**Background**

Builders of packaging, handling and small machine-tool axes need a compact AC servo motor that bolts onto the common 80 mm servo mounting. An external drive in the cabinet supplies power, position control, overload protection and the stop circuit. The maker is a components firm with its own casting, pressing, machining, moulding, winding and electronics lines, and the usual outside suppliers of forgings, extrusions, sintered parts, plating, bearings, seals and fasteners. It plans 20,000 motors a year.

**Goals**

- 750 W at 3,000 rpm from a 220 V three-phase drive: 2.39 N m continuous, 7.17 N m peak while accelerating.
- Continuous rating held in air at 40 °C, with the motor on an aluminium plate 250 × 250 × 6 mm.
- Absolute shaft angle within one turn, sent to the drive over RS-485 from a 5 V supply.
- Power and feedback cables can be changed without opening the motor. Earth connects first.
- The shaft end arrives clean and undamaged.

**Constraints**

- Mounting: face 80 mm square, pilot 70 h7 and 3 mm high, four M6 screws on a 90 mm circle, fitted from behind the flange.
- Shaft end: 19 h6, reaching 35 mm from the mounting face, with a 6 × 6 × 25 mm key and an M6 centre thread.
- At most 115 mm behind the mounting face, and 55 mm from the shaft axis to the highest point.
- At most 2.5 kg.
- Shaft loads: 390 N radial at the middle of the 35 mm projection, and 150 N axial.
- Bearing rating life of at least 15,000 h at those loads and 3,000 rpm.
- IP65 with both cables connected.
- No holding brake.

## Design

I start with what the shaft has to carry. At 3,000 rpm, or 314 rad/s, 2.39 N m is 750 W. The 390 N radial load acts 17.5 mm in front of the mounting face. With bearing centres 10.5 and 73.5 mm behind it, the span is 63 mm. The front bearing then takes 390 × 91/63 = 563 N and the rear one 390 × 28/63 = 173 N.

**Bearings that must pass the stator**

I want one casting to hold the flange, front bearing and stator. A separate front flange on a tube would fit the 115 mm length, but it adds a sealed joint and puts a fit between the bearing seat and the stator seat. In one casting, both seats are bored from the rear in one clamping. The price is that the rotor goes in from behind with its front bearing on, so that bearing has to pass the stator's 46 mm bore.

The shaft end is 19 mm, so the front bearing's bore is 20. A 6204 is 47 mm outside and won't pass. A thin 6904, rated at about 6.4 kN, gives (6,400/563)³ million turns, or about 8,000 h. A 6004 is 42 mm outside and rated at 9.4 kN, which gives about 26,000 h.

The rear bearing also takes thrust: 150 N from the load plus 100 N from a wave washer behind the front seal. Its equivalent load is about 0.56 × 173 + 1.6 × 250 = 497 N. A 6002 at 5.6 kN lasts about 8,000 h, and a 6202 at 7.65 kN about 20,000 h, so it's the 6202.

The rear bearing is the fixed one. The angle sensor sits behind it, so thermal growth acts on the sensor gap over 19 mm of shaft, where a fixed front bearing would make it 82 mm. A stamped steel retainer clamps its outer ring, and a shoulder and a circlip hold the inner ring.

The shaft is C45, ground on its seats. Bending at the front bearing is 390 N × 28 mm = 10.9 N m, or 14 MPa on 20 mm. Peak torque puts 755 N on the key, about 16 MPa over 19 × 2.5 mm. Stiffness and standard sizes set this shaft, not strength.

**Torque from a 39 mm stack**

Twelve teeth and ten poles let me put one coil on each tooth. A distributed winding has end turns that cross, which need insulation between phases and can't be slid on ready-wound. With a one-piece stator, a winding needle would need a lane of about 2.5 mm between coils, where finished coils need only 0.8. That costs about one of the six layers of wire on each side. So I split the iron into a star of teeth, joined at the bore by 0.5 mm bridges, and a yoke ring that drops over it hot. Coils slide on from outside.

Each coil has 44 turns of 0.8 mm wire. At 4.5 A that is 4.5/0.503 = 9 A/mm². I estimate 33.5 V between lines per 1,000 rpm, so 100.5 V at speed, well inside the 220 V supply. The power is √3 × 100.5 × 4.5 = 783 W, less 25 W for iron, seal and bearings: 758 W at the shaft. Peak torque should need about 14.5 A. Both figures are to be tested.

The rotor carries two rows of ten magnets. Twelve teeth and ten poles cog every 6°, so I stagger the rows by 3°. A 0.2 mm stainless sleeve holds the magnets and leaves an air gap of 0.5 mm a side. Brass rings at both ends take balancing putty.

**Getting 83 W out**

I estimate 83 W of loss, 58 of it in copper. At 0.71 K/W on the specified plate, the frame rises 59 K, to 99 °C, and I expect about 120 °C in the winding. The insulation is class F, 155 °C. Epoxy fills the space round the coils, carries their heat to the casting and keys the stator to the ribs round the bearing hub. The yoke is 0.09 mm larger than its 75 mm seat. Aluminium outgrows steel by about 0.06 mm at 99 °C, so 0.03 mm of grip remains at nominal sizes. Tolerances could use that up and have to be worked out.

At peak current the copper loss is 58 × (14.5/4.5)² = 602 W into 0.27 kg of copper, about 6 K a second. The drive must limit the time at peak. I fit no winding sensor and rely on its overload protection.

**Two plugs and no loose phase lead**

Sealed cable tails would mean opening the motor to change a cable, so both cables plug in on top. The three phase pins are 1.1 mm brass, moulded into the power socket and bent back into a ring board behind the coils. That board links the coils in star, and resin covers every joint. Pins stand 3.1 mm apart, 2 mm face to face, and 0.5 mm barriers make the surface path 3 mm. The earth pin stands 0.5 mm higher, so with the plug square it mates first. Its lead is 1 mm², as each phase pin has 0.95 mm² and a 0.5 mm² lead would have little more than half of that. It passes a slot in the rear shield to a lug under its own screw. Once the encoder cover, that screw, the four shield screws and the shaft key are removed, shield and rotor come out without unsoldering.

For the angle I use a magnet on the shaft's tail, facing a sensor at 1.5 mm. An optical disc would need finer centring and cleaner air than I can promise beside a greased bearing. The board sits on a moulded carrier whose feet stand on the shield, because the retainer dishes as it clamps. Four short wires join the board to the feedback socket, and the cable's screen has its own lug.

Both body joints have 1 mm O-rings in 0.8 mm grooves, a 20 % squeeze. Each socket has another underneath, and an FKM lip seal runs on the shaft.

**Making and assembling 20,000**

Housing, shield and cover are die-cast A380 with 0.4 mm left where they are machined. Draft thins the housing toward the rear, to about 1.2 mm at the mouth of the O-ring bore. The stator and the 80 mm frame leave no more, so the rim needs care in handling, and its roundness after machining is to be measured. Each kind of lamination comes to 1.56 million sheets a year, so all are stamped. Bobbins, sockets and carrier are moulded in glass-filled PBT. Bearings, seals, magnets and screws are bought.

The stator goes into the heated housing, then the power socket and ring board, and then the resin. The rotor follows, already carrying both bearings and the shield. Four M4 screws close that joint. Encoder, cover, key and a push-on plastic shaft cap come last. Removing four M3 screws gives access to the encoder. The power socket is potted in with the stator, so it can't be changed alone.

**Check against the brief**

- Power and torque: not shown; 758 W at 4.5 A is an estimate only 1 % over the need. A field calculation must confirm it before release; rated and peak torque to be tested.
- Rating at 40 °C: estimated 99 °C frame and 120 °C winding; heat run to be done. A frame that hot burns a hand, so the encoder cover has a hot-surface mark on its rear face, and a note packed with each motor, not in the model yet, must tell the machine's builder to guard it wherever people can reach it.
- Absolute angle over RS-485 at 5 V: magnet, board and wiring are drawn, the sensor and RS-485 chips not yet; they must stand a 99 °C frame. Accuracy to be tested after calibration.
- Cable change from outside: met. Earth first: not shown, as a plug tilted by 3° uses up the 0.5 mm; its guidance has to be worked out. The earth lead has 1 mm² against 0.95 mm² in each phase pin; its fault current is to be tested.
- Shaft protection: the cap covers 31 of the 35 mm; whether it stays on in transit is to be tested.
- Mounting and shaft end: met, to the given sizes. One M6 screw lies almost in line with the feedback socket's boss, so a long straight key can't reach it; it needs a short angled one.
- Length behind the face: met, 102 mm of 115. Height from the axis: met, 48 mm of 55, at the feedback socket.
- Mass: met, 2.05 kg budgeted; adding up the parts gives nearer 2.2 kg, against 2.5 kg.
- Shaft loads: met, 14 MPa in bending, or 42 MPa if a notch trebles it; C45 endures about 250 MPa. An outward pull of 150 N beats the 100 N preload, so the shaft then shifts by the rear bearing's play; the buyer must say whether that is allowed.
- Bearing life: met on rating, 20,000 h at the rear and 26,000 h in front, against 15,000 h. The grease isn't chosen yet; its life near 99 °C has to be worked out, then tested.
- IP65: to be tested, with both plugs screwed down.
- No brake: met.

design.py (build123d, millimetres) builds the pieces and their assembly, and ends with product, the parts list, where each made piece names the folder of its shop programs. Its other words: bodies: what moves as one, the first standing still; joins: how the copies of a body hold; joints: a tree, each at 0 in the pose drawn; loose: taken away before the rest moves; flexible: thin and springy; cables: drawn only; order: each copy with the way it comes from, and how far; show: about six seconds of the product at work; stands: false if it is held, hung or bolted down; mounted: what a wall, door or bench holds; in_place: wound, tied or threaded where it sits; carries: the load of its use; yearly: how many are made in a year; spec: the ratings, loads, sizes and flows of such a product; drives: what moves each axis. Part 1 of 2:

FILE: design.py
"""Socket-type AC servo motor: 80 mm frame, 750 W, 220 V, 3000 rpm, 12 teeth and 10 poles.

Motor frame: z runs back along the shaft from the mounting face, y is up, x is to the right seen from behind.
"""
from math import cos, hypot, radians, sin, tan

from build123d import *


# Mounting face of the 80 mm servo frame: pilot 70 h7, four M6 or M5 bolts on a circle of 90
FRAME, FLANGE_T, FLANGE_R = 80, 8, 6
PILOT_D, PILOT_H = 70, 3
BOLT_CIRCLE, BOLT_HOLE = 90, 6.5
SPOT_FACE_D, SPOT_FACE_Z = 10.5, FLANGE_T - 0.2  # seats for ISO 4762 M6 heads behind the flange
POCKET_ID, POCKET_OD, SPOKE, POCKET_R = 44, 60, 9.5, 1.4

# Body
LOBE, EDGE_R = 25.5, 1.5  # half the width of each flat side; radius of its edges
HOUSING_L, SHIELD_T, COVER_L = 77, 5.5, 19.5
BODY_DRAFT, COVER_DRAFT = 0.5, 1
CAST_R, MOULD_R = 0.6, 0.3  # small fillets
STOCK = 0.4  # left on cast faces that are machined
LEAD_IN, EDGE_BREAK = 0.5, 0.3
SHIELD_Z, COVER_Z = HOUSING_L, HOUSING_L + SHIELD_T
SCREW_NEAR, SCREW_FAR = 21.1, 35.7  # a screw's place in its lobe
SHIELD_NOTCH_R, SHIELD_NOTCH_H = 3.8, 3
COVER_NOTCH_R, COVER_NOTCH_H = 4.2, 4

# Seats
SEAL_D, SEAL_W, SEAL_Z, SEAL_LIP_D = 30, 5, -2.8, 26  # lip seal TC 19 x 30 x 5
FRONT_BORE, FRONT_OD, FRONT_W, FRONT_Z = 20, 42, 12, 4.5  # bearing 6004
REAR_BORE, REAR_OD, REAR_W, REAR_Z = 15, 35, 11, 68  # bearing 6202
WASHER_Z, FRONT_WALL_Z, FRONT_HUB_D, HUB_RIB_H = 3.2, 2.5, 48, 5.5
HUB_STEP_Z, HUB_NECK_D, HUB_END_Z = 9.5, 46, 16  # the hub narrows inside the coil ends; the potting mandrel seats on its turned end
FRONT_SPIGOT_D, REAR_SPIGOT_D, SPIGOT_L, SPIGOT_LEAD, SPIGOT_PLAY = 75.6, 73.6, 3.6, 0.4, 0.04
CORD, GROOVE_W, GROOVE_DEPTH, GROOVE_LAND = 1, 1.3, 0.8, 1.1  # O-ring grooves: 20 % squeeze, 77 % fill
RAMP_L, RAMP_ANGLE = 1, 20  # lead-in of the bores that the O-rings enter
SHIELD_THREAD, SHIELD_DRILL = 9.5, 12
DOWEL, DOWEL_D, DOWEL_L, DOWEL_IN, DOWEL_HOLE, DOWEL_DRILL = (16.4, -36.7), 2, 12, 4, 2.1, 5  # clocks shield and cover
M1_6_HOLE, M2_HOLE, M3_HOLE, M4_HOLE = 1.8, 2.3, 3.4, 4.5
WEB_T, BOSS_D, BOSS_H = 3, 7, 4.2
RETAINER_D, RETAINER_HOLE, RETAINER_T, RETAINER_CIRCLE, RETAINER_PLAY = 52, 29, 1.9, 44, 0.1
RETAINER_ANGLES, CARRIER_ANGLES = (90, 210, 330), (0, 180)
RETAINER_Z = REAR_Z + REAR_W
RETAINER_NIP = 0.2  # the outer ring stands proud of its seat by this, and by 0.08 at its narrowest (ISO 492)
RETAINER_FACE = RETAINER_Z - SHIELD_Z - RETAINER_NIP
EARTH_R, EARTH_BOSS_H, LUG_T, LUG_L, EARTH_WASHER_T = 29.5, 2.5, 0.6, 9.5, 0.5
EARTH_ANGLE, SCREEN_ANGLE = 150, 300  # lugs of the protective earth and of the encoder cable's screen
LUG_SLOT, LUG_SLOT_R, LUG_SLOT_ANGLE = (10, 5.2), 30, 107  # the earth lead and its lug pass the shield here
COVER_WALL, COVER_MOUTH = 2, SPIGOT_L + 0.4

# Stator
TEETH, SHEET, SHEETS, STACK_Z = 12, 0.5, 78, 18.5
STACK = SHEET * SHEETS
STACK_MID, STACK_END = STACK_Z + STACK / 2, STACK_Z + STACK
STATOR_OD, STATOR_ID, SHRINK_FIT, STATOR_TURN = 75, 46, 0.09, -10  # turned so that the socket's pins come down between two coils
TOOTH_W, BRIDGE, BRIDGE_ANGLE, SHOE_X, YOKE_X, TOOTH_X = 5.6, 0.5, 3, 24.3, 33.7, 34.7
NOTCH_FIT, NOTCH_PLAY = 0.01, 0.06  # tight on the tooth's end, free at its flanks; at 150 C the yoke grows 0.05 a side and drops on
LINER_T, LINER_PLAY, LINER_CUFF = 0.18, 0.04, 2  # slot paper, and how far it stands out of the stack
SADDLE_R, BOBBIN_WALL, BOBBIN_H, FLANGE_H = 0.8, 0.8, 8.2, 6.7
SADDLE_H = LINER_CUFF + SADDLE_R
STACK_PLAY = 0.4  # a stack comes within half a sheet of its length
# 44 turns a tooth, in six layers that hold 48 of grade 2 wire (0.884 over the enamel): 0.68 ohm a phase.
# Warm: 33.5 V per 1000 rpm between lines; at the shaft 2.39 N m at 4.5 A (9 A/mm2) and 7.17 N m at 14.5 A.
# Rated loss 83 W (copper 58, iron 17, seal and bearings 8): on a 250 x 250 x 6 plate in air of 40 C the frame reaches 99 C and the winding 120 C.
WIRE, TURNS, COIL_BUILD, COIL_GAP = 0.8, 44, 4.8, 0.8
COIL_PIN_D, COIL_PIN_L, COIL_PIN_X, COIL_PIN_Y, COIL_PIN_Z = 1, 9, 34.8, 2.25, 4
RING_BOARD_OD, RING_BOARD_ID, RING_BOARD_T, RING_BOARD_LIFT = 73, 58, 1.6, 10.5
PIN_HOLE = COIL_PIN_D + 0.2
RING_BOARD_Z = STACK_END + RING_BOARD_LIFT
RESIN_Z = STACK_END + COIL_PIN_Z + COIL_PIN_L + 1  # good from the pins' tips to 1 above this level

# Rotor
POLES, STAGGER = 10, 3
CORE_D, CORE_BORE, RIB_W, RIB_H = 38.6, 22, 1, 0.7
MAGNET_H, MAGNET_EDGE, GLUE = 3, 2.2, 0.03
MAGNET_L = (STACK - STACK_PLAY) / 2
SLEEVE_D, SLEEVE_T = 45, 0.2
BALANCE_T, BALANCE_CIRCLE, BALANCE_HOLE = 1, 33, 3.5

# Shaft end 19 h6 x 35, keyway to DIN 6885, centre thread M6 to DIN 332
SHAFT_D, SHAFT_OUT = 19, 35
KEY_W, KEY_L, KEY_Z, KEY_FLOOR, KEY_FIT = 6, 25, -20, 6, 0.03
END_THREAD, END_DRILL, CENTRE_HOLE = 20, 24, 3
END_CONE_D, END_RELIEF_D, END_RELIEF_L = 9.6, 6.4, 5
COLLAR_D, NECK_D, TAIL_D = 25, 19, 8
JOURNAL_Z, COLLAR_Z, CORE_Z, NECK_Z, TAIL_Z, TAIL_END = 3, FRONT_Z + FRONT_W, STACK_Z - BALANCE_T, STACK_END + 3, 81.5, 89
JOURNAL_FIT, CORE_FIT, TAIL_PLAY = 0.01, 0.06, 0.02
RELIEF_W, RELIEF_DEPTH = 1.3, 0.25
CLIP_GROOVE_D, CLIP_GROOVE_W, CLIP_T = 14.3, 1.1, 1  # DIN 471
CAP_D, CAP_L, CAP_WALL, CAP_RIB_W, CAP_RIB_TOP, CAP_VENT_D, CAP_VENT_Y = 21, 32, 0.9, 8, 13, 1.8, 9.5
DIMPLE_D, DIMPLE_H, PIP_D = 6, 0.3, 1  # the gate lies sunk in the cap's end

# Encoder
HUB_D, HUB_L, HUB_BORE_L, HUB_HOLE, HUB_SCREW_Z, HUB_SCREW_ANGLES = 14, 10.5, 7, 5, 5.2, (45, 135)
HUB_Z = TAIL_END - HUB_BORE_L
SENSE_D, SENSE_T, SENSE_POCKET, SENSE_GAP, SENSOR_H = 10, 2.5, 10.05, 1.5, 1.2
CARRIER_LIFT, FOOT_D, FOOT_PLAY, EAR_T = 0.3, 6, 0.5, 3  # the retainer dishes as it clamps, so the carrier stands clear of it
CARRIER_Z, FOOT_H = RETAINER_Z + RETAINER_T + CARRIER_LIFT, RETAINER_NIP + RETAINER_T + CARRIER_LIFT
CRUSH_R, CRUSH = 0.4, 0.03  # ribs that centre the carrier and the board without play
ENCODER_D, ENCODER_T, ENCODER_CIRCLE, ENCODER_HOLE = 35, 1.2, 29, 2.4
ENCODER_Z = HUB_Z + HUB_L + SENSE_GAP + SENSOR_H
HEADER_Y, HEADER_W, HEADER_L, HEADER_H, PLUG_OUT, PLUG_PITCH = -16, 6, 4.25, 2.9, 2, 1  # wire-to-board connector, 1 mm pitch, 4 ways

# Sockets
POWER_X, POWER_Z, PAD_Y, PAD_H = -3, 66, 41, 2
POWER_W, POWER_L, POWER_T, POWER_SEAT, INSERT_D, INSERT_L = 28.5, 20, 3, 1.9, 3, 3
POWER_SHROUD, POWER_TOP = (17.5, 14), 5.5
POWER_SCREWS, POWER_PITCH, POWER_PIN_D, POWER_TIP, EARTH_LEAD = (24, 15), 3.1, 1.1, 4.8, 0.5
POWER_FLOOR, BARRIER_H = 1, 0.5  # 3.1 of pin for the plug above the barriers, 3 of creepage over them
POWER_WINDOW, WINDOW_R, WINDOW_SHIFT, POWER_SPIGOT = (13.8, 7.8), 2.5, 1.4, (13.6, 4.3, 3.2)
TAIL_Y, MIDDLE_TAIL_Y, TAIL_R, TAIL_L, TAIL_HOLE = 34.8, 30.9, 1.7, 4.5, 1.3  # the phase pins turn back into the ring board
BARREL_D, BARREL_BORE, BARREL_L = 2.3, 1.5, 2.6  # crimp barrel of the earth pin
POWER_THREAD, POWER_DRILL, POWER_POINT = 2.7, 3.3, 180  # blind, so that no hole passes the gasket by
SIGNAL_X, SIGNAL_Y = 19, 40
SIGNAL_W, SIGNAL_L, SIGNAL_T = 23.5, 13.5, 4
SIGNAL_SHROUD, SIGNAL_TOP, SIGNAL_INSERT_SPAN = 10, 8, 17
SIGNAL_WALL, SIGNAL_FLOOR, SIGNAL_PITCH, SIGNAL_ROWS, SIGNAL_PIN_D, SIGNAL_TAIL = 1, 3.2, 1.7, 2, 0.6, 2.3
SIGNAL_Z = COVER_Z + SIGNAL_L / 2
SIGNAL_SCREW, SIGNAL_SEAT, SIGNAL_HEAD_HOLE, SIGNAL_THREAD, SIGNAL_DRILL = (9, 4), 2, 3.5, 3.6, 4.2  # two sunk M1.6
SIGNAL_WINDOW = (7, 5.5)
POWER_GASKET, SIGNAL_GASKET = (17.6, 14.2, 3.5), (10.4, 9.4, 2.5)  # middle lines of the O-ring grooves under the sockets, with their corner radius
COLLAR_T, SLEEVING_T, SLEEVING_L = 0.5, 0.25, 12
LEAD_D, LEAD_R, LEAD_X, LEAD_Y, LEAD_Z = 1.6, 4, -7, 25.2, POWER_Z + 0.6  # earth lead, PTFE wire of 1 mm2: its bends and its way through the resin

LOW = (Align.CENTER, Align.CENTER, Align.MIN)
HIGH = (Align.CENTER, Align.CENTER, Align.MAX)


def polar(radius, angle):
    return radius * cos(radians(angle)), radius * sin(radians(angle))


def pinwheel(x, y):
    return [(x, y), (-y, x), (-x, -y), (y, -x)]


def slope(length, angle):
    return length * tan(radians(angle))


def facing_up(x, y, z):
    """A plane on top of the motor, its own y toward the flange."""
    return Plane(origin=(x, y, z), x_dir=(1, 0, 0), z_dir=(0, 1, 0))


BOLTS = pinwheel(*polar(BOLT_CIRCLE / 2, 45))
SHIELD_SCREWS = pinwheel(SCREW_NEAR, SCREW_FAR)
COVER_SCREWS = pinwheel(-SCREW_NEAR, SCREW_FAR)
RETAINER_SCREWS = [polar(RETAINER_CIRCLE / 2, a) for a in RETAINER_ANGLES]
CARRIER_SCREWS = [polar(RETAINER_CIRCLE / 2, a) for a in CARRIER_ANGLES]
BOARD_SCREWS = pinwheel(*polar(ENCODER_CIRCLE / 2, 45))
EARTH_SCREWS = [polar(EARTH_R, a) for a in (EARTH_ANGLE, SCREEN_ANGLE)]
TOOTH_ANGLES = [90 + STATOR_TURN + k * 360 / TEETH for k in range(TEETH)]
POWER_HOLES = [(i * POWER_SCREWS[0] / 2, j * POWER_SCREWS[1] / 2) for i in (-1, 1) for j in (-1, 1)]
POWER_INSERTS = [(i * POWER_SCREWS[0] / 2, 0) for i in (-1, 1)]
EARTH_PIN, *PHASE_PINS = [((k - 1.5) * POWER_PITCH, 0) for k in range(4)]
TAIL_PADS = [(POWER_X + x, y) for (x, _), y in zip(PHASE_PINS, (TAIL_Y, MIDDLE_TAIL_Y, TAIL_Y))]
SIGNAL_INSERTS = [(i * SIGNAL_INSERT_SPAN / 2, 0) for i in (-1, 1)]
SIGNAL_HOLES = [(i * SIGNAL_SCREW[0], i * SIGNAL_SCREW[1]) for i in (-1, 1)]
SIGNAL_PINS = [((k - 3) * SIGNAL_PITCH / 2, (-1) ** k * SIGNAL_ROWS / 2) for k in range(7)]
COIL_PINS = [tuple(Vector(COIL_PIN_X, side * COIL_PIN_Y).rotate(Axis.Z, a))[:2] for a in TOOTH_ANGLES for side in (-1, 1)]


def half_section(*points):
    """The (radius, z) outline of a round feature; a third number rounds that corner."""
    with BuildSketch(Plane.XZ) as section:
        Polygon(*[p[:2] for p in points], align=None)
        for r, z, radius in (p for p in points if len(p) == 3):
            fillet(section.vertices().sort_by_distance((r, z, 0))[0], radius)
    return section.sketch


def drafted(sketch, length, angle):
    """A prism whose sides lean in by angle as it leaves its sketch, or out if the angle is negative."""
    if len(sketch.faces()) > 1:
        return [drafted(face, length, angle) for face in sketch.faces()]
    base = Plane(sketch.face())
    base = base if length > 0 else Plane(base.origin, z_dir=-base.z_dir)
    with BuildPart() as prism:
        extrude(sketch, amount=abs(length), dir=base.z_dir)
        draft([f for f in prism.faces() if abs(f.normal_at().dot(base.z_dir)) < 0.5], base, angle)
    return prism.part


def inside_corners(part):
    """The edges at which two faces of a part meet in a sharp notch."""
    normals = {}
    for face in part.faces():
        for edge in face.edges():
            normals.setdefault(edge, []).append(face.normal_at(edge @ 0.5))
    return ShapeList(edge for edge, n in normals.items() if n[0].get_angle(n[-1]) > 30 and part.is_inside(edge @ 0.5 + (n[0] - n[1]).normalized() / 20))


def corner_relief(inset):
    """What is left out of one corner of the square, so that a key reaches the flange bolt."""
    with BuildSketch() as relief:
        with Locations((LOBE - inset, LOBE - inset)):
            Rectangle(FRAME / 4, FRAME / 4, align=Align.MIN)
        Circle(FRAME / 2 - inset, mode=Mode.SUBTRACT)
        fillet(relief.vertices().sort_by_distance((0, 0, 0))[:2], EDGE_R + 1)
    return relief.sketch


def lobed_outline(z):
    """The body's section at z."""
    inset = slope(z, BODY_DRAFT)
    with BuildSketch() as outline:
        Rectangle(FRAME - 2 * inset, FRAME - 2 * inset)
        with PolarLocations(0, 4):
            add(corner_relief(inset), mode=Mode.SUBTRACT)
        fillet([v for v in outline.vertices() if max(abs(v.X), abs(v.Y)) > FRAME / 2 - inset - 0.1], EDGE_R)
    return outline.sketch


def screw_notches(x, y, radius):
    """Room for four screw heads, open toward the corners of their lobes."""
    with BuildSketch() as notch:
        with Locations((x + (radius if x > 0 else -radius), y + radius)):
            RectangleRounded(4 * radius, 4 * radius, radius)
    with BuildSketch() as notches:
        with PolarLocations(0, 4):
            add(notch.sketch)
    return notches.sketch


def blind_hole(d, drill_d, depth, drill_depth, point=118):
    """A tapped or reamed hole down from z = 0, with its countersink and the drill's point."""
    core = drill_d / 2
    with BuildPart() as hole:
        revolve(half_section((0, 0), (d / 2 + 0.2, 0), (d / 2, -0.2), (d / 2, -depth), (core, -depth), (core, -drill_depth), (0, -drill_depth - slope(core, 90 - point / 2))), Axis.Z)
    return hole.part


# ---------------------------------------------------------------- castings

def cored_room(film=0):
    """The room that the core leaves round the bearing hub, with four ribs from hub to shell."""
    top, floor, wall, hub = HOUSING_L + STOCK, FRONT_WALL_Z + film, STATOR_OD / 2 - film, FRONT_HUB_D / 2 + film
    neck, end = HUB_NECK_D / 2 + film, HUB_END_Z + STOCK
    with BuildPart() as rib:
        with BuildSketch(Plane.XY.offset(FRONT_WALL_Z - 0.5), mode=Mode.PRIVATE) as foot:
            with Locations(((hub + wall) / 2, 0)):
                Rectangle(wall - hub + 2, WEB_T + 2 * film)
        add(drafted(foot.sketch, HUB_RIB_H + film, 3))
        fillet(rib.edges().group_by(Axis.Z)[-1].filter_by(Axis.X), 0.8)
    with BuildPart() as room:
        revolve(half_section((0, top), (wall, top), (wall - 0.85, floor, 0.8), (hub + 0.25, floor, 1.2), (hub, HUB_STEP_Z + film),
                             (neck + 0.17, HUB_STEP_Z + 1.5 + film), (neck, end), (0, end)), Axis.Z)
        with PolarLocations(0, 4):
            add(rib.part, mode=Mode.SUBTRACT)
        fillet(room.edges(Select.NEW), CAST_R)
    return room.part


def housing_casting():
    """Flange, front bearing hub and stator shell as they leave the die."""
    end = HOUSING_L + STOCK
    with BuildPart() as relief:
        add(drafted(Plane.XY.offset(FLANGE_T) * corner_relief(slope(FLANGE_T, BODY_DRAFT)), HOUSING_L, -BODY_DRAFT))
        fillet(relief.edges().group_by(Axis.Z)[0].filter_by(lambda e: max(e.center().X, e.center().Y) < FRAME / 2), 0.5)
    with BuildPart() as pockets:
        with BuildSketch(Plane.XY.offset(-PILOT_H - STOCK)) as arcs:
            Circle(POCKET_OD / 2)
            Circle(POCKET_ID / 2, mode=Mode.SUBTRACT)
            for angle in (45, -45):
                Rectangle(PILOT_D, SPOKE, rotation=angle, mode=Mode.SUBTRACT)
            fillet(arcs.vertices(), POCKET_R)
        extrude(amount=PILOT_H + STOCK, taper=7)
        fillet(pockets.edges().group_by(Axis.Z)[-1], 0.7)
    with BuildPart() as casting:
        with BuildSketch(Plane.XY.offset(-STOCK)):
            RectangleRounded(FRAME, FRAME, FLANGE_R)
        extrude(amount=end + STOCK, taper=BODY_DRAFT)
        with PolarLocations(0, 4):
            add(relief.part, mode=Mode.SUBTRACT)
        rims = casting.edges().filter_by(lambda e: FLANGE_T - 0.1 < e.center().Z < HOUSING_L and max(abs(e.center().X), abs(e.center().Y)) > FRAME / 2 - 1)
        fillet(rims, EDGE_R)
        # pilot and its pockets
        revolve(half_section((0, 0), (PILOT_D / 2 + 0.7, 0), (PILOT_D / 2 + STOCK, -PILOT_H - STOCK), (0, -PILOT_H - STOCK)), Axis.Z)
        fillet(casting.edges(Select.NEW).filter_by(GeomType.CIRCLE), CAST_R)
        add(pockets.part, mode=Mode.SUBTRACT)
        # pad of the power socket
        with BuildSketch(facing_up(POWER_X, PAD_Y - PAD_H, POWER_Z + 3), mode=Mode.PRIVATE) as pad:
            RectangleRounded(POWER_W + 2, POWER_L + 8.4, 3)
        add(drafted(pad.sketch, PAD_H + STOCK, 26))
        split(bisect_by=Plane.XY.offset(end), keep=Keep.BOTTOM)
        # cored room, bearing seat and seal seat
        seat, seal, lip, seal_floor = FRONT_OD / 2 - STOCK, SEAL_D / 2 - STOCK, SEAL_LIP_D / 2 - STOCK, SEAL_Z + SEAL_W - STOCK
        add(cored_room(), mode=Mode.SUBTRACT)
        revolve(half_section((0, HUB_END_Z + STOCK), (seat, HUB_END_Z + STOCK), (seat - 0.5, WASHER_Z + STOCK, 0.8), (lip, WASHER_Z + STOCK), (lip - 0.15, seal_floor),
                             (seal - 0.3, seal_floor, 0.8), (seal, -PILOT_H - STOCK), (0, -PILOT_H - STOCK)), Axis.Z, mode=Mode.SUBTRACT)
        with Locations([(x, y, -STOCK) for x, y in BOLTS]):
            Cone(BOLT_HOLE / 2 - 0.3, BOLT_HOLE / 2 - 0.75, FLANGE_T + 1, align=LOW, mode=Mode.SUBTRACT)
    return casting.part


# Turned faces as (radius, z), each in the order in which a tool meets them
PILOT_FACE = [(PILOT_D / 2 - LEAD_IN, -PILOT_H), (PILOT_D / 2, LEAD_IN - PILOT_H), (PILOT_D / 2, 0)]
SEAL_SEAT = [(SEAL_D / 2 + LEAD_IN, -PILOT_H), (SEAL_D / 2, LEAD_IN - PILOT_H), (SEAL_D / 2, SEAL_Z + SEAL_W)]
STATOR_SEAT = [(FRONT_SPIGOT_D / 2 + slope(RAMP_L, RAMP_ANGLE), HOUSING_L), (FRONT_SPIGOT_D / 2, HOUSING_L - RAMP_L), (FRONT_SPIGOT_D / 2, STACK_END + 2),
               (STATOR_OD / 2, STACK_END + 1), (STATOR_OD / 2, STACK_Z)]
FRONT_SEAT = [(FRONT_HUB_D / 2, HUB_END_Z), (FRONT_OD / 2 + LEAD_IN, HUB_END_Z), (FRONT_OD / 2, HUB_END_Z - LEAD_IN), (FRONT_OD / 2, WASHER_Z),
              (SEAL_LIP_D / 2, WASHER_Z), (SEAL_LIP_D / 2, 1)]
REAR_SEAT = [((RETAINER_D + RETAINER_PLAY) / 2, WEB_T + 0.5), ((RETAINER_D + RETAINER_PLAY) / 2, RETAINER_FACE), (REAR_OD / 2 + LEAD_IN, RETAINER_FACE),
             (REAR_OD / 2, RETAINER_FACE - LEAD_IN), (REAR_OD / 2, REAR_Z - SHIELD_Z)]
COVER_SEAT = [(REAR_SPIGOT_D / 2 + slope(RAMP_L, RAMP_ANGLE), 0), (REAR_SPIGOT_D / 2, RAMP_L), (REAR_SPIGOT_D / 2, COVER_MOUTH)]


def make_housing():
    far, front, end = FRAME, -PILOT_H - 1, HOUSING_L + 1
    with BuildPart() as housing:
        add(housing_casting())
        # mounting face, pilot and seal seat
        revolve(half_section((0, front), (far, front), (far, 0), *PILOT_FACE[::-1], *SEAL_SEAT, (0, SEAL_Z + SEAL_W)), Axis.Z, mode=Mode.SUBTRACT)
        # joint face, stator seat and bearing seat
        revolve(half_section((0, end), (far, end), (far, HOUSING_L), *STATOR_SEAT, (FRONT_SEAT[0][0], STACK_Z), *FRONT_SEAT, (0, 1)), Axis.Z, mode=Mode.SUBTRACT)
        with Locations(BOLTS):
            Cylinder(BOLT_HOLE / 2, FLANGE_T + 1, align=LOW, mode=Mode.SUBTRACT)
        with Locations([(x, y, SPOT_FACE_Z) for x, y in BOLTS]):
            Cylinder(SPOT_FACE_D / 2, HOUSING_L, align=LOW, mode=Mode.SUBTRACT)
        mounting_face = housing.faces().filter_by(Plane.XY).filter_by_position(Axis.Z, -0.01, 0.01).sort_by(SortBy.AREA)[-1]
        chamfer([e for e in mounting_face.edges() if (e @ 0.5).length > PILOT_D / 2 + 1], EDGE_BREAK)
        with Locations([(x, y, HOUSING_L) for x, y in SHIELD_SCREWS]):
            add(blind_hole(4, 3.3, SHIELD_THREAD, SHIELD_DRILL), mode=Mode.SUBTRACT)
        with Locations((*DOWEL, HOUSING_L)):
            add(blind_hole(DOWEL_D, DOWEL_D - 0.1, DOWEL_IN, DOWEL_DRILL), mode=Mode.SUBTRACT)
        # face of the pad, window for the pins, M2 threads
        with BuildSketch(facing_up(POWER_X, PAD_Y, POWER_Z)):
            Rectangle(POWER_W + 6, POWER_L + 6)
        extrude(amount=1, mode=Mode.SUBTRACT)
        with BuildSketch(facing_up(POWER_X, PAD_Y, POWER_Z + WINDOW_SHIFT)):
            RectangleRounded(*POWER_WINDOW, WINDOW_R)
        extrude(amount=-8, mode=Mode.SUBTRACT)
        with Locations(facing_up(POWER_X, PAD_Y, POWER_Z)), Locations(POWER_HOLES):
            add(blind_hole(2, 1.6, POWER_THREAD, POWER_DRILL, POWER_POINT), mode=Mode.SUBTRACT)
    return housing.part


def lug_slot():
    """Cored through the shield's web, and flared toward the stator to lead the earth lug in."""
    with BuildSketch(Plane.XY.offset(WEB_T)) as slot:
        with PolarLocations(LUG_SLOT_R, 1, LUG_SLOT_ANGLE):
            SlotOverall(*LUG_SLOT, rotation=90)
    return drafted(slot.sketch, -WEB_T - 1, -8)


def shield_casting():
    """Origin on the face that meets the housing. All but its rim is."""
    front, rear = FRONT_SPIGOT_D / 2 + STOCK, REAR_SPIGOT_D / 2 + STOCK
    tip, tail = -SPIGOT_L - STOCK, SHIELD_T + SPIGOT_L + STOCK
    floor, seat, bore = REAR_Z - SHIELD_Z, RETAINER_FACE + STOCK, REAR_OD / 2 - STOCK
    with BuildPart() as casting:
        extrude(Plane.XY.offset(-STOCK) * lobed_outline(SHIELD_Z), amount=SHIELD_T + 2 * STOCK, taper=COVER_DRAFT)
        add(drafted(Plane.XY.offset(SHIELD_T - SHIELD_NOTCH_H) * screw_notches(SCREW_NEAR, SCREW_FAR, SHIELD_NOTCH_R), SHIELD_NOTCH_H + 1, -3), mode=Mode.SUBTRACT)
        Cylinder(rear - 1, 4 * SHIELD_T, mode=Mode.SUBTRACT)
        # spigots, web and bearing hub
        revolve(half_section((front + 0.1, -STOCK), (front, tip), (front - 2.8, tip), (front - 3.1, -0.5, 1), (bore + 3.5, -0.5, 1),
                             (bore + 3.1, floor - 2.5, 1), (bore - 3, floor - 2.5), (bore - 2.8, floor + STOCK), (bore - 0.5, floor + STOCK, 0.8), (bore, seat),
                             (RETAINER_D / 2 - 1, seat), (RETAINER_D / 2 - 0.2, WEB_T), (rear - 3.2, WEB_T, 1), (rear - 2.8, tail),
                             (rear, tail), (rear + 0.1, SHIELD_T + STOCK), (rear - 0.5, SHIELD_T), (rear - 0.5, 0)), Axis.Z)
        # bosses of retainer, carrier and both lugs, and their ribs
        with Locations(RETAINER_SCREWS + CARRIER_SCREWS):
            Cone(BOSS_D / 2 - 0.3, BOSS_D / 2, BOSS_H, align=HIGH)
        with Locations(EARTH_SCREWS):
            Cone(BOSS_D / 2 - 0.2, BOSS_D / 2, EARTH_BOSS_H, align=HIGH)
        with BuildSketch(mode=Mode.PRIVATE) as ribs:
            with Locations([Location(polar(EARTH_R + 0.5, a), a) for a in RETAINER_ANGLES + CARRIER_ANGLES]):
                Rectangle(12, 2.6)
        add(drafted(ribs.sketch, -2.5, 4))
        fillet(inside_corners(casting.part).filter_by_position(Axis.Z, -BOSS_H, -STOCK - 0.05), CAST_R)
        add(lug_slot(), mode=Mode.SUBTRACT)
    return casting.part


def spigot_cut(radius, face, way):
    """What the lathe takes off round one spigot: joint face, O-ring groove, lead-in and end."""
    near, far, end = GROOVE_LAND, GROOVE_LAND + GROOVE_W, SPIGOT_L
    r, root = radius - SPIGOT_PLAY / 2, radius - GROOVE_DEPTH
    points = [(FRAME, 0), (r, 0), (r, near), (root, near), (root, far), (r, far), (r, end - SPIGOT_LEAD), (r - SPIGOT_LEAD, end), (r - 3.5, end), (r - 3.5, end + 1), (FRAME, end + 1)]
    return half_section(*[(x, face + way * z) for x, z in points])


def make_rear_shield():
    with BuildPart() as shield:
        add(shield_casting())
        revolve(spigot_cut(FRONT_SPIGOT_D / 2, 0, -1), Axis.Z, mode=Mode.SUBTRACT)
        revolve(spigot_cut(REAR_SPIGOT_D / 2, SHIELD_T, 1), Axis.Z, mode=Mode.SUBTRACT)
        revolve(half_section((0, REAR_SEAT[0][1]), *REAR_SEAT, (0, REAR_SEAT[-1][1])), Axis.Z, mode=Mode.SUBTRACT)
        with Locations(SHIELD_SCREWS):
            Cylinder(M4_HOLE / 2, 4 * SHIELD_T, mode=Mode.SUBTRACT)
        with Locations(DOWEL):
            Cylinder(DOWEL_HOLE / 2, 4 * SHIELD_T, mode=Mode.SUBTRACT)
        with Locations(COVER_SCREWS + RETAINER_SCREWS + CARRIER_SCREWS + EARTH_SCREWS):  # M3
            Cylinder(3 / 2, 4 * SHIELD_T, mode=Mode.SUBTRACT)
    return shield.part


def cover_window():
    """The cored way from the encoder socket into the cover."""
    with BuildSketch(facing_up(SIGNAL_X, SIGNAL_Y + 1, SIGNAL_Z - COVER_Z)) as window:
        RectangleRounded(SIGNAL_WINDOW[0] + 0.6, SIGNAL_WINDOW[1] + 0.2, 1.2)
    return drafted(window.sketch, -15, 2)


def cover_casting():
    """Origin on the face that meets the shield."""
    room, floor = REAR_SPIGOT_D / 2 - STOCK, COVER_L - COVER_WALL
    with BuildPart() as casting:
        extrude(Plane.XY.offset(-STOCK) * lobed_outline(COVER_Z), amount=COVER_L + STOCK, taper=COVER_DRAFT)
        fillet(casting.edges().group_by(Axis.Z)[-1], 1)
        add(drafted(Plane.XY.offset(COVER_L - COVER_NOTCH_H) * screw_notches(-SCREW_NEAR, SCREW_FAR, COVER_NOTCH_R), COVER_NOTCH_H + 1, -3), mode=Mode.SUBTRACT)
        # boss of the encoder socket
        with BuildSketch(Plane.XY.offset(-STOCK)):
            with Locations((SIGNAL_X, SIGNAL_Y + STOCK + 0.1)):
                RectangleRounded(SIGNAL_W + 0.4, 17, 1, align=(Align.CENTER, Align.MAX))
        extrude(amount=SIGNAL_L + STOCK, taper=COVER_DRAFT)
        # room, screw holes and cored lobes
        revolve(half_section((0, -STOCK), (room, -STOCK), (room - 0.7, floor, 1.5), (0, floor)), Axis.Z, mode=Mode.SUBTRACT)
        with Locations([(x, y, -STOCK) for x, y in COVER_SCREWS]):
            Cone(2.1, 1.7, COVER_L - COVER_NOTCH_H + 1, align=LOW, mode=Mode.SUBTRACT)
        with Locations([(x, y, -STOCK) for x, y in SHIELD_SCREWS[1:]]):
            Cone(2.1, 1.6, 13, align=LOW, mode=Mode.SUBTRACT)
        with Locations((*DOWEL, -STOCK)):
            Cone(DOWEL_D / 2 + 0.35, DOWEL_D / 2 + 0.15, DOWEL_IN, align=LOW, mode=Mode.SUBTRACT)
        add(cover_window(), mode=Mode.SUBTRACT)
    return casting.part


def make_encoder_cover():
    top = facing_up(SIGNAL_X, SIGNAL_Y, SIGNAL_Z - COVER_Z)
    with BuildPart() as cover:
        add(cover_casting())
        revolve(half_section((0, -1), (FRAME, -1), (FRAME, 0), *COVER_SEAT, (0, COVER_MOUTH)), Axis.Z, mode=Mode.SUBTRACT)
        with BuildSketch(top):
            Rectangle(SIGNAL_W + 2, SIGNAL_L + 2)
        extrude(amount=1, mode=Mode.SUBTRACT)
        with Locations(top), Locations(SIGNAL_HOLES):
            add(blind_hole(1.6, 1.25, SIGNAL_THREAD, SIGNAL_DRILL), mode=Mode.SUBTRACT)
    return cover.part


# ---------------------------------------------------------------- rotor

def make_shaft():
    """Origin in the plane of the mounting face."""
    out, front, collar = SHAFT_D / 2, (FRONT_BORE + JOURNAL_FIT) / 2, COLLAR_D / 2
    core, neck, rear, tail = (CORE_BORE + CORE_FIT) / 2, NECK_D / 2, (REAR_BORE + JOURNAL_FIT) / 2, (TAIL_D - TAIL_PLAY) / 2
    with BuildPart() as shaft:
        revolve(half_section((0, -SHAFT_OUT), (out - LEAD_IN, -SHAFT_OUT), (out, LEAD_IN - SHAFT_OUT), (out, JOURNAL_Z), (front, JOURNAL_Z + 1), (front, COLLAR_Z),
                             (collar, COLLAR_Z), (collar, CORE_Z), (core, CORE_Z), (core, NECK_Z - 1), (core - LEAD_IN, NECK_Z), (neck, NECK_Z), (neck, REAR_Z),
                             (rear, REAR_Z), (rear, TAIL_Z - LEAD_IN), (rear - LEAD_IN, TAIL_Z), (tail, TAIL_Z), (tail, TAIL_END - LEAD_IN), (tail - LEAD_IN, TAIL_END),
                             (0, TAIL_END)), Axis.Z)
        # grinding reliefs and the circlip's groove
        for radius, z, width in ((FRONT_BORE / 2 - RELIEF_DEPTH, COLLAR_Z - RELIEF_W, RELIEF_W), (REAR_BORE / 2 - RELIEF_DEPTH, REAR_Z, RELIEF_W),
                                 (CLIP_GROOVE_D / 2, RETAINER_Z, CLIP_GROOVE_W)):
            revolve(half_section((radius, z), (radius + 1, z), (radius + 1, z + width), (radius, z + width)), Axis.Z, mode=Mode.SUBTRACT)
        # centre thread, and a 60 degree centre at each end to grind between
        with Locations(Location((0, 0, -SHAFT_OUT), (180, 0, 0))):
            add(blind_hole(6, 5, END_THREAD, END_DRILL), mode=Mode.SUBTRACT)
        cone, relief = END_CONE_D / 2, END_RELIEF_D / 2
        centre = [(0, 0), (cone, 0), (relief, slope(cone - relief, 60)), (relief, END_RELIEF_L), (0, END_RELIEF_L + slope(relief, 31))]
        revolve(half_section(*[(r, depth - SHAFT_OUT) for r, depth in centre]), Axis.Z, mode=Mode.SUBTRACT)
        with Locations((0, 0, TAIL_END)):
            Cone(0, CENTRE_HOLE / 2, slope(CENTRE_HOLE / 2, 60), align=HIGH, mode=Mode.SUBTRACT)
        with BuildSketch(facing_up(0, KEY_FLOOR, KEY_Z)):
            SlotOverall(KEY_L, KEY_W - KEY_FIT, rotation=90)
        extrude(amount=KEY_W, mode=Mode.SUBTRACT)
    return shaft.part


def make_key():
    with BuildPart() as key:
        with BuildSketch():
            SlotOverall(KEY_L, KEY_W, rotation=90)
        extrude(amount=KEY_W)
        chamfer(key.edges().group_by(Axis.Z)[0] + key.edges().group_by(Axis.Z)[-1], 0.3)
    return key.part


def make_shaft_cap():
    """Origin in the middle of the face that meets the shaft's end."""
    inside, flare = CAP_D / 2 - CAP_WALL, slope(CAP_L, BODY_DRAFT)
    with BuildPart() as cap:
        with Locations((0, 0, -CAP_WALL)):
            Cone(CAP_D / 2, CAP_D / 2 + flare, CAP_L, align=LOW)
        fillet(cap.edges().sort_by(Axis.Z)[0], 0.8)
        with BuildSketch(Plane.XY.offset(-CAP_WALL), mode=Mode.PRIVATE) as rib:  # over the key
            RectangleRounded(CAP_RIB_W, CAP_RIB_TOP, 0.4, align=(Align.CENTER, Align.MIN))
        add(drafted(rib.sketch, CAP_L, -BODY_DRAFT))
        Cone(inside, inside + flare, CAP_L, align=LOW, mode=Mode.SUBTRACT)
        with BuildSketch(mode=Mode.PRIVATE) as key_room:
            Rectangle(KEY_W + 0.2, CAP_RIB_TOP - CAP_WALL, align=(Align.CENTER, Align.MIN))
        add(drafted(key_room.sketch, CAP_L, -BODY_DRAFT), mode=Mode.SUBTRACT)
        with PolarLocations(SHAFT_D / 2 + 0.35, 3, 30):  # ribs that grip the shaft by 0.15 and bend the wall outward
            Cone(0.5, 0.34, 12, align=LOW)
        with Locations((0, CAP_VENT_Y)):
            Cylinder(CAP_VENT_D / 2, 4 * CAP_WALL, mode=Mode.SUBTRACT)
        Cone(DIMPLE_D / 2 + DIMPLE_H, DIMPLE_D / 2, DIMPLE_H, align=LOW)
        with Locations((0, 0, -CAP_WALL)):
            Cone(DIMPLE_D / 2, DIMPLE_D / 2 - DIMPLE_H, DIMPLE_H, align=LOW, mode=Mode.SUBTRACT)
            Cylinder(PIP_D / 2, DIMPLE_H, align=LOW)
    return cap.part


def make_rotor_lamination():
    with BuildPart() as lamination:
        with BuildSketch():
            Circle(CORE_D / 2)
            with PolarLocations(CORE_D / 2, POLES, 180 / POLES):
                RectangleRounded(2 * RIB_H, RIB_W, 0.25)
            Circle(CORE_BORE / 2, mode=Mode.SUBTRACT)
        extrude(amount=SHEET)
    return lamination.part


def make_magnet():
    inner, half = CORE_D / 2 + GLUE, 180 / POLES - 1.7
    with BuildPart() as magnet:
        with BuildSketch():
            with BuildLine():
                ThreePointArc(polar(inner, -half), (inner, 0), polar(inner, half))
                Line(polar(inner, half), polar(inner + MAGNET_EDGE, half))
                ThreePointArc(polar(inner + MAGNET_EDGE, half), (CORE_D / 2 + MAGNET_H - GLUE, 0), polar(inner + MAGNET_EDGE, -half))
                Line(polar(inner + MAGNET_EDGE, -half), polar(inner, -half))
            make_face()
        extrude(amount=MAGNET_L)
    return magnet.part


def make_balance_ring():
    """Its holes take balancing putty."""
    with BuildPart() as ring:
        with BuildSketch():
            Circle(SLEEVE_D / 2 - SLEEVE_T - GLUE)
            Circle(CORE_BORE / 2, mode=Mode.SUBTRACT)
            with PolarLocations(BALANCE_CIRCLE / 2, POLES):
                Circle(BALANCE_HOLE / 2, mode=Mode.SUBTRACT)
        extrude(amount=BALANCE_T)
    return ring.part


def make_magnet_sleeve():
    with BuildPart() as sleeve:
        with BuildSketch():
            Circle(SLEEVE_D / 2)
            Circle(SLEEVE_D / 2 - SLEEVE_T, mode=Mode.SUBTRACT)
        extrude(amount=STACK + 2 * BALANCE_T)
    return sleeve.part


# ---------------------------------------------------------------- stator

def make_tooth_lamination():
    """Twelve teeth, joined at the bore by thin bridges that saturate."""
    bridge = (STATOR_ID / 2 + BRIDGE) / cos(radians(BRIDGE_ANGLE))
    side = [polar(bridge, 180 / TEETH - BRIDGE_ANGLE), (SHOE_X, TOOTH_W / 2 + 0.8), (SHOE_X, TOOTH_W / 2), (TOOTH_X, TOOTH_W / 2)]
    tooth = [(x, -y) for x, y in side] + side[::-1]
    with BuildPart() as lamination:
        with BuildSketch() as star:
            Polygon(*[Vector(p).rotate(Axis.Z, k * 360 / TEETH) for k in range(TEETH) for p in tooth], align=None)
            fillet([v for v in star.vertices() if hypot(v.X, v.Y) > YOKE_X], 0.4)
            Circle(STATOR_ID / 2, mode=Mode.SUBTRACT)
        extrude(amount=SHEET)
    return lamination.part


def make_yoke_lamination():
    """Each flat has a notch that grips the end of a tooth; a groove at the top clocks the stack in its jig."""
    with BuildPart() as lamination:
        with BuildSketch():
            Circle((STATOR_OD + SHRINK_FIT) / 2)
            RegularPolygon(YOKE_X, TEETH, major_radius=False, rotation=180 / TEETH, mode=Mode.SUBTRACT)
            with PolarLocations(YOKE_X - 0.5, TEETH):
                RectangleRounded(2 * (TOOTH_X - NOTCH_FIT - YOKE_X + 0.5), TOOTH_W + NOTCH_PLAY, 0.3, mode=Mode.SUBTRACT)
            with Locations((0, STATOR_OD / 2 + 0.5)):
                Circle(1.3, mode=Mode.SUBTRACT)
        extrude(amount=SHEET)
    return lamination.part


def bobbin_half():
    """Saddle and inner flange, on the tooth along +x; z = 0 on the end of the stack."""
    with BuildPart() as half:
        with BuildSketch(Plane.YZ.offset(SHOE_X - BOBBIN_WALL / 2)) as saddle:
            Rectangle(TOOTH_W + 2 * LINER_PLAY, SADDLE_H, align=(Align.CENTER, Align.MIN))
            fillet(saddle.vertices().group_by(Axis.Y)[-1], SADDLE_R)
        extrude(amount=YOKE_X - LINER_PLAY - SHOE_X + BOBBIN_WALL / 2)
        with BuildSketch(mode=Mode.PRIVATE) as flange:
            with Locations((SHOE_X, 0)):
                Rectangle(BOBBIN_WALL + 0.1, 2 * slope(SHOE_X - BOBBIN_WALL, 180 / TEETH) - 0.3, align=(Align.MAX, Align.CENTER))
        add(drafted(flange.sketch, FLANGE_H, BODY_DRAFT))
    return half.part


def make_front_bobbin():
    """Its post stands in line with the tooth's end, and its nose leads the yoke's notch onto the tooth."""
    with BuildPart() as bobbin:
        add(bobbin_half())
        with BuildSketch(mode=Mode.PRIVATE) as post:
            with Locations((COIL_OUT, 0)):
                RectangleRounded(TOOTH_X - LINER_PLAY - COIL_OUT, TOOTH_W, 0.4, align=(Align.MIN, Align.CENTER))
        add(drafted(post.sketch, BOBBIN_H, BODY_DRAFT))
        with BuildSketch(Plane.XZ):
            Polygon((TOOTH_X, BOBBIN_H - 2), (TOOTH_X, BOBBIN_H), (TOOTH_X - 0.6, BOBBIN_H), align=None)
        extrude(amount=TOOTH_W, both=True, mode=Mode.SUBTRACT)
        with BuildSketch(Plane.YZ.offset(COIL_OUT)):
            for side in (-1, 1):
                Polygon((side * TOOTH_W / 2, BOBBIN_H - 2), (side * TOOTH_W / 2, BOBBIN_H), (side * (TOOTH_W / 2 - 0.8), BOBBIN_H), align=None)
        extrude(amount=TOOTH_X - COIL_OUT, mode=Mode.SUBTRACT)
    return bobbin.part


COIL_PIN_PLACES = [Location((COIL_PIN_X, side * COIL_PIN_Y, COIL_PIN_Z)) for side in (-1, 1)]


def make_bobbin():
    """The rear half. Its pin block overhangs the yoke and stops it flush with the teeth; a stand-off carries the ring board."""
    inner = YOKE_X - LINER_PLAY
    with BuildPart() as bobbin:
        add(bobbin_half())
        for half_width, inset, height in ((COIL_PIN_Y + 1.35, 0, BOBBIN_H), (COIL_PIN_Y - 1.5, 0.2, RING_BOARD_LIFT)):
            with BuildSketch(mode=Mode.PRIVATE) as block:
                with Locations((COIL_PIN_X, 0)):
                    Rectangle(2 * (COIL_PIN_X - inner - inset), 2 * half_width)
            add(drafted(block.sketch, height, BODY_DRAFT))
        with BuildSketch(Plane.YZ.offset(inner)):  # ties the block to the saddle
            Rectangle(TOOTH_W - 2 * SADDLE_R, SADDLE_H, align=(Align.CENTER, Align.MIN))
        extrude(amount=BOBBIN_WALL)
        with Locations(COIL_PIN_PLACES):
            add(make_coil_pin(), mode=Mode.SUBTRACT)
    return bobbin.part


# One side of a coil, across the slot: from the shoe to the yoke, and from the tooth's flank to the gap in the slot's middle.
COIL_IN, COIL_OUT, COIL_FLANK = SHOE_X + LINER_PLAY + LINER_T, YOKE_X - LINER_PLAY - LINER_T, TOOTH_W / 2 + LINER_PLAY + LINER_T
COIL_EDGE = [(COIL_IN, slope(COIL_IN, 180 / TEETH) - COIL_GAP / 2),
             (slope(COIL_FLANK + COIL_BUILD + COIL_GAP / 2, 90 - 180 / TEETH), COIL_FLANK + COIL_BUILD), (COIL_OUT, COIL_FLANK + COIL_BUILD)]


def coil_side(more=0):
    with BuildSketch() as side:
        Polygon((COIL_IN, COIL_FLANK), (COIL_OUT, COIL_FLANK), *COIL_EDGE[::-1], align=None)
        if more:
            offset(amount=more, kind=Kind.INTERSECTION)
    return side.sketch


def make_slot_liner():
    """Laid in before winding and folded shut over the turns, so that paper parts them from the iron and from the next coil."""
    # its lap is left off
    with BuildPart() as liner:
        with BuildSketch():
            add(coil_side(LINER_T))
            add(coil_side(), mode=Mode.SUBTRACT)
        extrude(amount=STACK / 2 + LINER_CUFF, both=True)
    return liner.part


def winding():
    """The outside of the turns on one tooth, deeper toward the yoke; z = 0 in the middle of the stack."""
    with BuildPart() as turns:
        for x, half_width in COIL_EDGE:
            build = half_width - COIL_FLANK
            with BuildSketch(Plane.YZ.offset(x)):
                RectangleRounded(2 * half_width, STACK + 2 * (SADDLE_H + build), build + SADDLE_R)
        loft(ruled=True)
    return turns.part


def wire_end(y):
    """Leaves the winding and is wrapped round its pin."""
    x, start, wrap = COIL_OUT - 1.2, STACK / 2 + SADDLE_H + COIL_BUILD / 2, STACK / 2 + BOBBIN_H + WIRE + 0.1
    with BuildPart() as end:
        with BuildLine() as path:
            FilletPolyline((x, y, start), (x, y, wrap), (COIL_PIN_X - 0.6, y, wrap), radius=WIRE)
        with BuildSketch(Plane.XY.offset(start)):
            with Locations((x, y)):
                Circle(WIRE / 2)
        sweep(path=path.line)
        with Locations((COIL_PIN_X, y, wrap)):
            Cylinder(COIL_PIN_D / 2 + WIRE, 2 * WIRE)
            Cylinder(COIL_PIN_D / 2, 2 * WIRE, mode=Mode.SUBTRACT)
    return end.part


def make_coil():
    # its turns are drawn as one body
    with BuildPart() as coil:
        add(winding())
        with BuildSketch(Plane.YZ.offset(SHOE_X)):
            RectangleRounded(2 * COIL_FLANK, STACK + 2 * SADDLE_H, SADDLE_R)
        extrude(amount=YOKE_X - SHOE_X, mode=Mode.SUBTRACT)
        add([wire_end(-COIL_PIN_Y), wire_end(COIL_PIN_Y)])
    return coil.part


def make_coil_pin():
    with BuildPart() as pin:
        Cylinder(COIL_PIN_D / 2, COIL_PIN_L, align=LOW)
        chamfer(pin.edges().filter_by(GeomType.CIRCLE), 0.2)
    return pin.part


def wound_tooth():
    """The room that one coil takes in the resin, with its bobbin halves, paper, wire ends and pins; z = 0 in the middle of the stack."""
    film = 0.05
    inner, wide = SHOE_X - BOBBIN_WALL - 0.1 - film, slope(SHOE_X - BOBBIN_WALL, 180 / TEETH) - 0.1
    with BuildPart() as room:
        for x, half_width in ((SHOE_X, COIL_EDGE[0][1] - 0.1), COIL_EDGE[1], (YOKE_X, COIL_EDGE[2][1])):
            build = half_width - COIL_FLANK + LINER_T + 2 * film
            with BuildSketch(Plane.YZ.offset(x)):
                RectangleRounded(2 * (COIL_FLANK + build), STACK + 2 * (SADDLE_H + build), build + SADDLE_R)
        loft(ruled=True)
        with Locations((inner, 0)):
            Box(SHOE_X + film - inner, 2 * wide, STACK + 2 * (FLANGE_H + film), align=(Align.MIN, Align.CENTER, Align.CENTER))
        with Locations((COIL_OUT - film, 0)):
            Box(TOOTH_X - COIL_OUT + film, TOOTH_W + 2 * film, STACK / 2 + BOBBIN_H + film, align=(Align.MIN, Align.CENTER, Align.MAX))
        with Locations((COIL_OUT - 1.7, 0)):
            Box(COIL_PIN_X - COIL_OUT + 3.05, 2 * (COIL_PIN_Y + 1.4), STACK / 2 + RING_BOARD_LIFT + film, align=(Align.MIN, Align.CENTER, Align.MIN))
    return room.part


def make_potting():
    """Resin, poured under vacuum round a mandrel whose pilot and O-ring shut the bearing seat; the socket and its gasket shut the window.
    It covers coils, pins and ring board, carries their heat to the housing and keys the stator to its ribs."""
    # it is drawn clear of the winding's finer gaps and of the window
    film, mandrel, pad = 0.02, STATOR_ID / 2 - 0.05, facing_up(POWER_X, PAD_Y, POWER_Z)
    with BuildPart() as resin:
        add(cored_room(film))
        split(bisect_by=Plane.XY.offset(STACK_Z), keep=Keep.BOTTOM)
        Cylinder(mandrel, HOUSING_L, align=LOW, mode=Mode.SUBTRACT)
        wall = [(r - film, z) for r, z in [(STATOR_OD / 2, STACK_END), *STATOR_SEAT[3:1:-1], (FRONT_SPIGOT_D / 2, RESIN_Z)]]
        revolve(half_section((mandrel, STACK_END), *wall, (mandrel, RESIN_Z)), Axis.Z)
        with BuildSketch(Plane.XY.offset(STACK_Z)):  # between neighbouring coils
            with PolarLocations(YOKE_X + 0.3, TEETH, TOOTH_ANGLES[0] + 180 / TEETH):
                Rectangle(1, 0.9)
        extrude(amount=STACK)
        with Locations([Location((0, 0, STACK_MID), (0, 0, a)) for a in TOOTH_ANGLES]):
            add(wound_tooth(), mode=Mode.SUBTRACT)
        with BuildSketch(Plane.XY.offset(RING_BOARD_Z)):
            Circle(RING_BOARD_OD / 2 + film)
            Circle(RING_BOARD_ID / 2 - film, mode=Mode.SUBTRACT)
        extrude(amount=RING_BOARD_T, mode=Mode.SUBTRACT)
        with Locations([(x, y, RING_BOARD_Z + RING_BOARD_T / 2) for x, y in COIL_PINS + TAIL_PADS]):
            Cylinder(TAIL_HOLE / 2, RESIN_Z - 0.9 - RING_BOARD_Z - RING_BOARD_T / 2, align=LOW, mode=Mode.SUBTRACT)
        for x, y in TAIL_PADS:
            with Locations((x, y - TAIL_HOLE / 2, POWER_Z - TAIL_HOLE / 2)):
                Box(TAIL_HOLE, PAD_Y - y, RING_BOARD_Z + 0.1 - POWER_Z + TAIL_HOLE / 2, align=(Align.CENTER, Align.MIN, Align.MIN), mode=Mode.SUBTRACT)
        with BuildSketch(pad):
            Rectangle(*POWER_SPIGOT[:2])
        extrude(amount=-POWER_SPIGOT[2] - film, mode=Mode.SUBTRACT)
        with BuildLine() as way:  # of the earth lead
            FilletPolyline((LEAD_X, PAD_Y, LEAD_Z), (LEAD_X, LEAD_Y, LEAD_Z), (LEAD_X, LEAD_Y, RESIN_Z + 1), radius=LEAD_R)
        with BuildSketch(facing_up(LEAD_X, PAD_Y, LEAD_Z)):
            Circle(LEAD_D / 2 + 0.3)
        sweep(path=way.line, mode=Mode.SUBTRACT)
    return Part([resin.solids().sort_by(SortBy.VOLUME)[-1]])


def make_ring_board():
    """Links the twelve coils in star."""
    with BuildPart() as board:
        with BuildSketch():
            Circle(RING_BOARD_OD / 2)
            Circle(RING_BOARD_ID / 2, mode=Mode.SUBTRACT)
            with Locations(COIL_PINS):
                Circle(PIN_HOLE / 2, mode=Mode.SUBTRACT)
            with Locations(TAIL_PADS):
                Circle(TAIL_HOLE / 2, mode=Mode.SUBTRACT)
        extrude(amount=RING_BOARD_T)
    return board.part

# ---------------------------------------------------------------- rear bearing and encoder

def make_retainer():
    with BuildPart() as retainer:
        with BuildSketch() as plate:
            Circle(RETAINER_D / 2)
            Circle(RETAINER_HOLE / 2, mode=Mode.SUBTRACT)
            with Locations(RETAINER_SCREWS):
                Circle(M3_HOLE / 2, mode=Mode.SUBTRACT)
            with Locations([Location(polar(RETAINER_D / 2, a), a) for a in CARRIER_ANGLES]):  # notches for the carrier's feet
                SlotCenterToCenter(RETAINER_D - RETAINER_CIRCLE, FOOT_D + FOOT_PLAY, mode=Mode.SUBTRACT)
            fillet([v for v in plate.vertices() if hypot(v.X, v.Y) > RETAINER_D / 2 - 0.1], 1)
        extrude(amount=RETAINER_T)
    return retainer.part


def make_encoder_hub():
    outer, bore, pocket = HUB_D / 2, TAIL_D / 2, SENSE_POCKET / 2
    with BuildPart() as hub:
        revolve(half_section((bore + 0.3, 0), (outer - 0.3, 0), (outer, 0.3), (outer, HUB_L - 0.3), (outer - 0.3, HUB_L), (pocket + 0.3, HUB_L), (pocket, HUB_L - 0.3),
                             (pocket, HUB_L - SENSE_T), (HUB_HOLE / 2, HUB_L - SENSE_T), (HUB_HOLE / 2, HUB_BORE_L), (bore, HUB_BORE_L), (bore, 0.3)), Axis.Z)
        for angle in HUB_SCREW_ANGLES:  # M3
            with BuildSketch(Plane(origin=(0, 0, HUB_SCREW_Z), z_dir=(*polar(1, angle), 0))):
                Circle(3 / 2)
            extrude(amount=HUB_D, mode=Mode.SUBTRACT)
    return hub.part


def make_encoder_carrier():
    """Stands on the shield on two feet. Crush ribs centre it in the retainer's hole, and the board in its rim."""
    seat, rim, pilot, tip = ENCODER_Z - CARRIER_Z, ENCODER_D / 2 + 0.1, RETAINER_HOLE / 2 - 0.1, -CARRIER_LIFT - 1.3
    with BuildPart() as carrier:
        revolve(half_section((pilot - 2.4, 0), (pilot - 1.3, 0), (pilot - 1.2, tip), (pilot - 0.3, tip), (pilot, tip + 0.3), (pilot, 0), (rim + 1.2, 0), (rim + 0.9, seat + 0.9),
                             (rim, seat + 0.9), (rim, seat), (rim - 0.7, seat), (rim - 0.9, 2.5), (rim - 1.6, 1.8), (pilot - 2.3, 1.8)), Axis.Z)
        with BuildSketch():
            SlotCenterToCenter(RETAINER_CIRCLE, BOSS_D)
            Circle(rim, mode=Mode.SUBTRACT)
        extrude(amount=EAR_T, taper=1)
        with Locations([(x, y, 1) for x, y in BOARD_SCREWS]):
            Cone(2.33, 2.2, seat - 1, align=LOW)
        with BuildSketch(Plane.XY.offset(1)):
            with PolarLocations(rim - 1.2, 4, 45):
                Rectangle(2.4, 3.8)
        extrude(amount=seat - 1.5, taper=1)
        with Locations([(x, y, seat) for x, y in BOARD_SCREWS]):
            Cone(0.72, 0.92, seat - 1.5, align=HIGH, mode=Mode.SUBTRACT)
        with Locations(CARRIER_SCREWS):
            Cone(FOOT_D / 2 - 0.1, FOOT_D / 2, FOOT_H, align=HIGH)
            Cylinder(M3_HOLE / 2, 4 * EAR_T, mode=Mode.SUBTRACT)
        for radius, root, z, way in ((RETAINER_HOLE / 2 + CRUSH - CRUSH_R, 0, -CARRIER_LIFT, -1), (ENCODER_D / 2 - CRUSH + CRUSH_R, seat, seat, 1)):
            rib = half_section((0, root), (CRUSH_R, root), (CRUSH_R, z + way * 0.5), (CRUSH_R / 2, z + way * 0.85), (0, z + way * 0.85))
            with PolarLocations(radius, 6, 30):
                add(revolve(rib, Axis.Z, mode=Mode.PRIVATE))
    return carrier.part


def make_encoder_board():
    with BuildPart() as board:
        with BuildSketch():
            Circle(ENCODER_D / 2)
            with Locations(BOARD_SCREWS):
                Circle(ENCODER_HOLE / 2, mode=Mode.SUBTRACT)
        extrude(amount=ENCODER_T)
    return board.part


# ---------------------------------------------------------------- sockets

def pin_tip(d, tip):
    return [(d / 2, tip - d / 2), (d / 4, tip), (0, tip)]


# Headed contacts, at their heights in the sockets. The signal pin's collar is moulded in; the earth pin stands highest, so that it mates first.
COLLAR_R, COLLAR_FOOT, BARREL_FOOT = SIGNAL_PIN_D / 2 + 0.17, (SIGNAL_FLOOR - COLLAR_T) / 2, -POWER_SPIGOT[2]
SIGNAL_PIN = [(0, -SIGNAL_TAIL), (SIGNAL_PIN_D / 2, -SIGNAL_TAIL), (SIGNAL_PIN_D / 2, COLLAR_FOOT), (COLLAR_R, COLLAR_FOOT), (COLLAR_R, COLLAR_FOOT + COLLAR_T),
              (SIGNAL_PIN_D / 2, COLLAR_FOOT + COLLAR_T), *pin_tip(SIGNAL_PIN_D, SIGNAL_TOP - 0.5)]
EARTH_CONTACT = [(0, BARREL_FOOT + BARREL_L), (BARREL_BORE / 2, BARREL_FOOT + BARREL_L), (BARREL_BORE / 2, BARREL_FOOT), (BARREL_D / 2, BARREL_FOOT), (BARREL_D / 2, -0.2),
                 (POWER_PIN_D / 2, 0.2), *pin_tip(POWER_PIN_D, POWER_TIP + EARTH_LEAD)]
POWER_INSERT_PLACES = [Location((x, y, POWER_T)) for x, y in POWER_INSERTS]
SIGNAL_INSERT_PLACES = [Location((x, y, SIGNAL_T)) for x, y in SIGNAL_INSERTS]
SIGNAL_PIN_PLACES = [Location(place) for place in SIGNAL_PINS]


def angle_pin(tail_y):
    """A phase pin: one wire from the plug to the ring board, down through the socket and then back along the shaft."""
    drop = tail_y - PAD_Y
    with BuildPart() as pin:
        with BuildLine() as path:
            FilletPolyline((0, 0, POWER_TIP), (0, 0, drop), (0, -TAIL_L, drop), radius=TAIL_R)
        with BuildSketch(Plane.XY.offset(POWER_TIP)):
            Circle(POWER_PIN_D / 2)
        sweep(path=path.line)
        chamfer([face.edge() for face in pin.faces().filter_by(GeomType.PLANE)], 0.2)
    return pin.part


def make_power_pin():
    return angle_pin(TAIL_Y)


def make_middle_power_pin():
    return angle_pin(MIDDLE_TAIL_Y)


def make_earth_pin():
    with BuildPart() as pin:
        revolve(half_section(*EARTH_CONTACT), Axis.Z)
    return pin.part


def make_signal_pin():
    with BuildPart() as pin:
        revolve(half_section(*SIGNAL_PIN), Axis.Z)
    return pin.part


def gasket_groove(width, length, corner):
    """The O-ring's groove in a socket's underside; the flange seats on the metal all round it."""
    with BuildPart() as groove:
        with BuildSketch():
            RectangleRounded(width + GROOVE_W, length + GROOVE_W, corner + GROOVE_W / 2)
            RectangleRounded(width - GROOVE_W, length - GROOVE_W, corner - GROOVE_W / 2, mode=Mode.SUBTRACT)
        extrude(amount=GROOVE_DEPTH)
    return groove.part
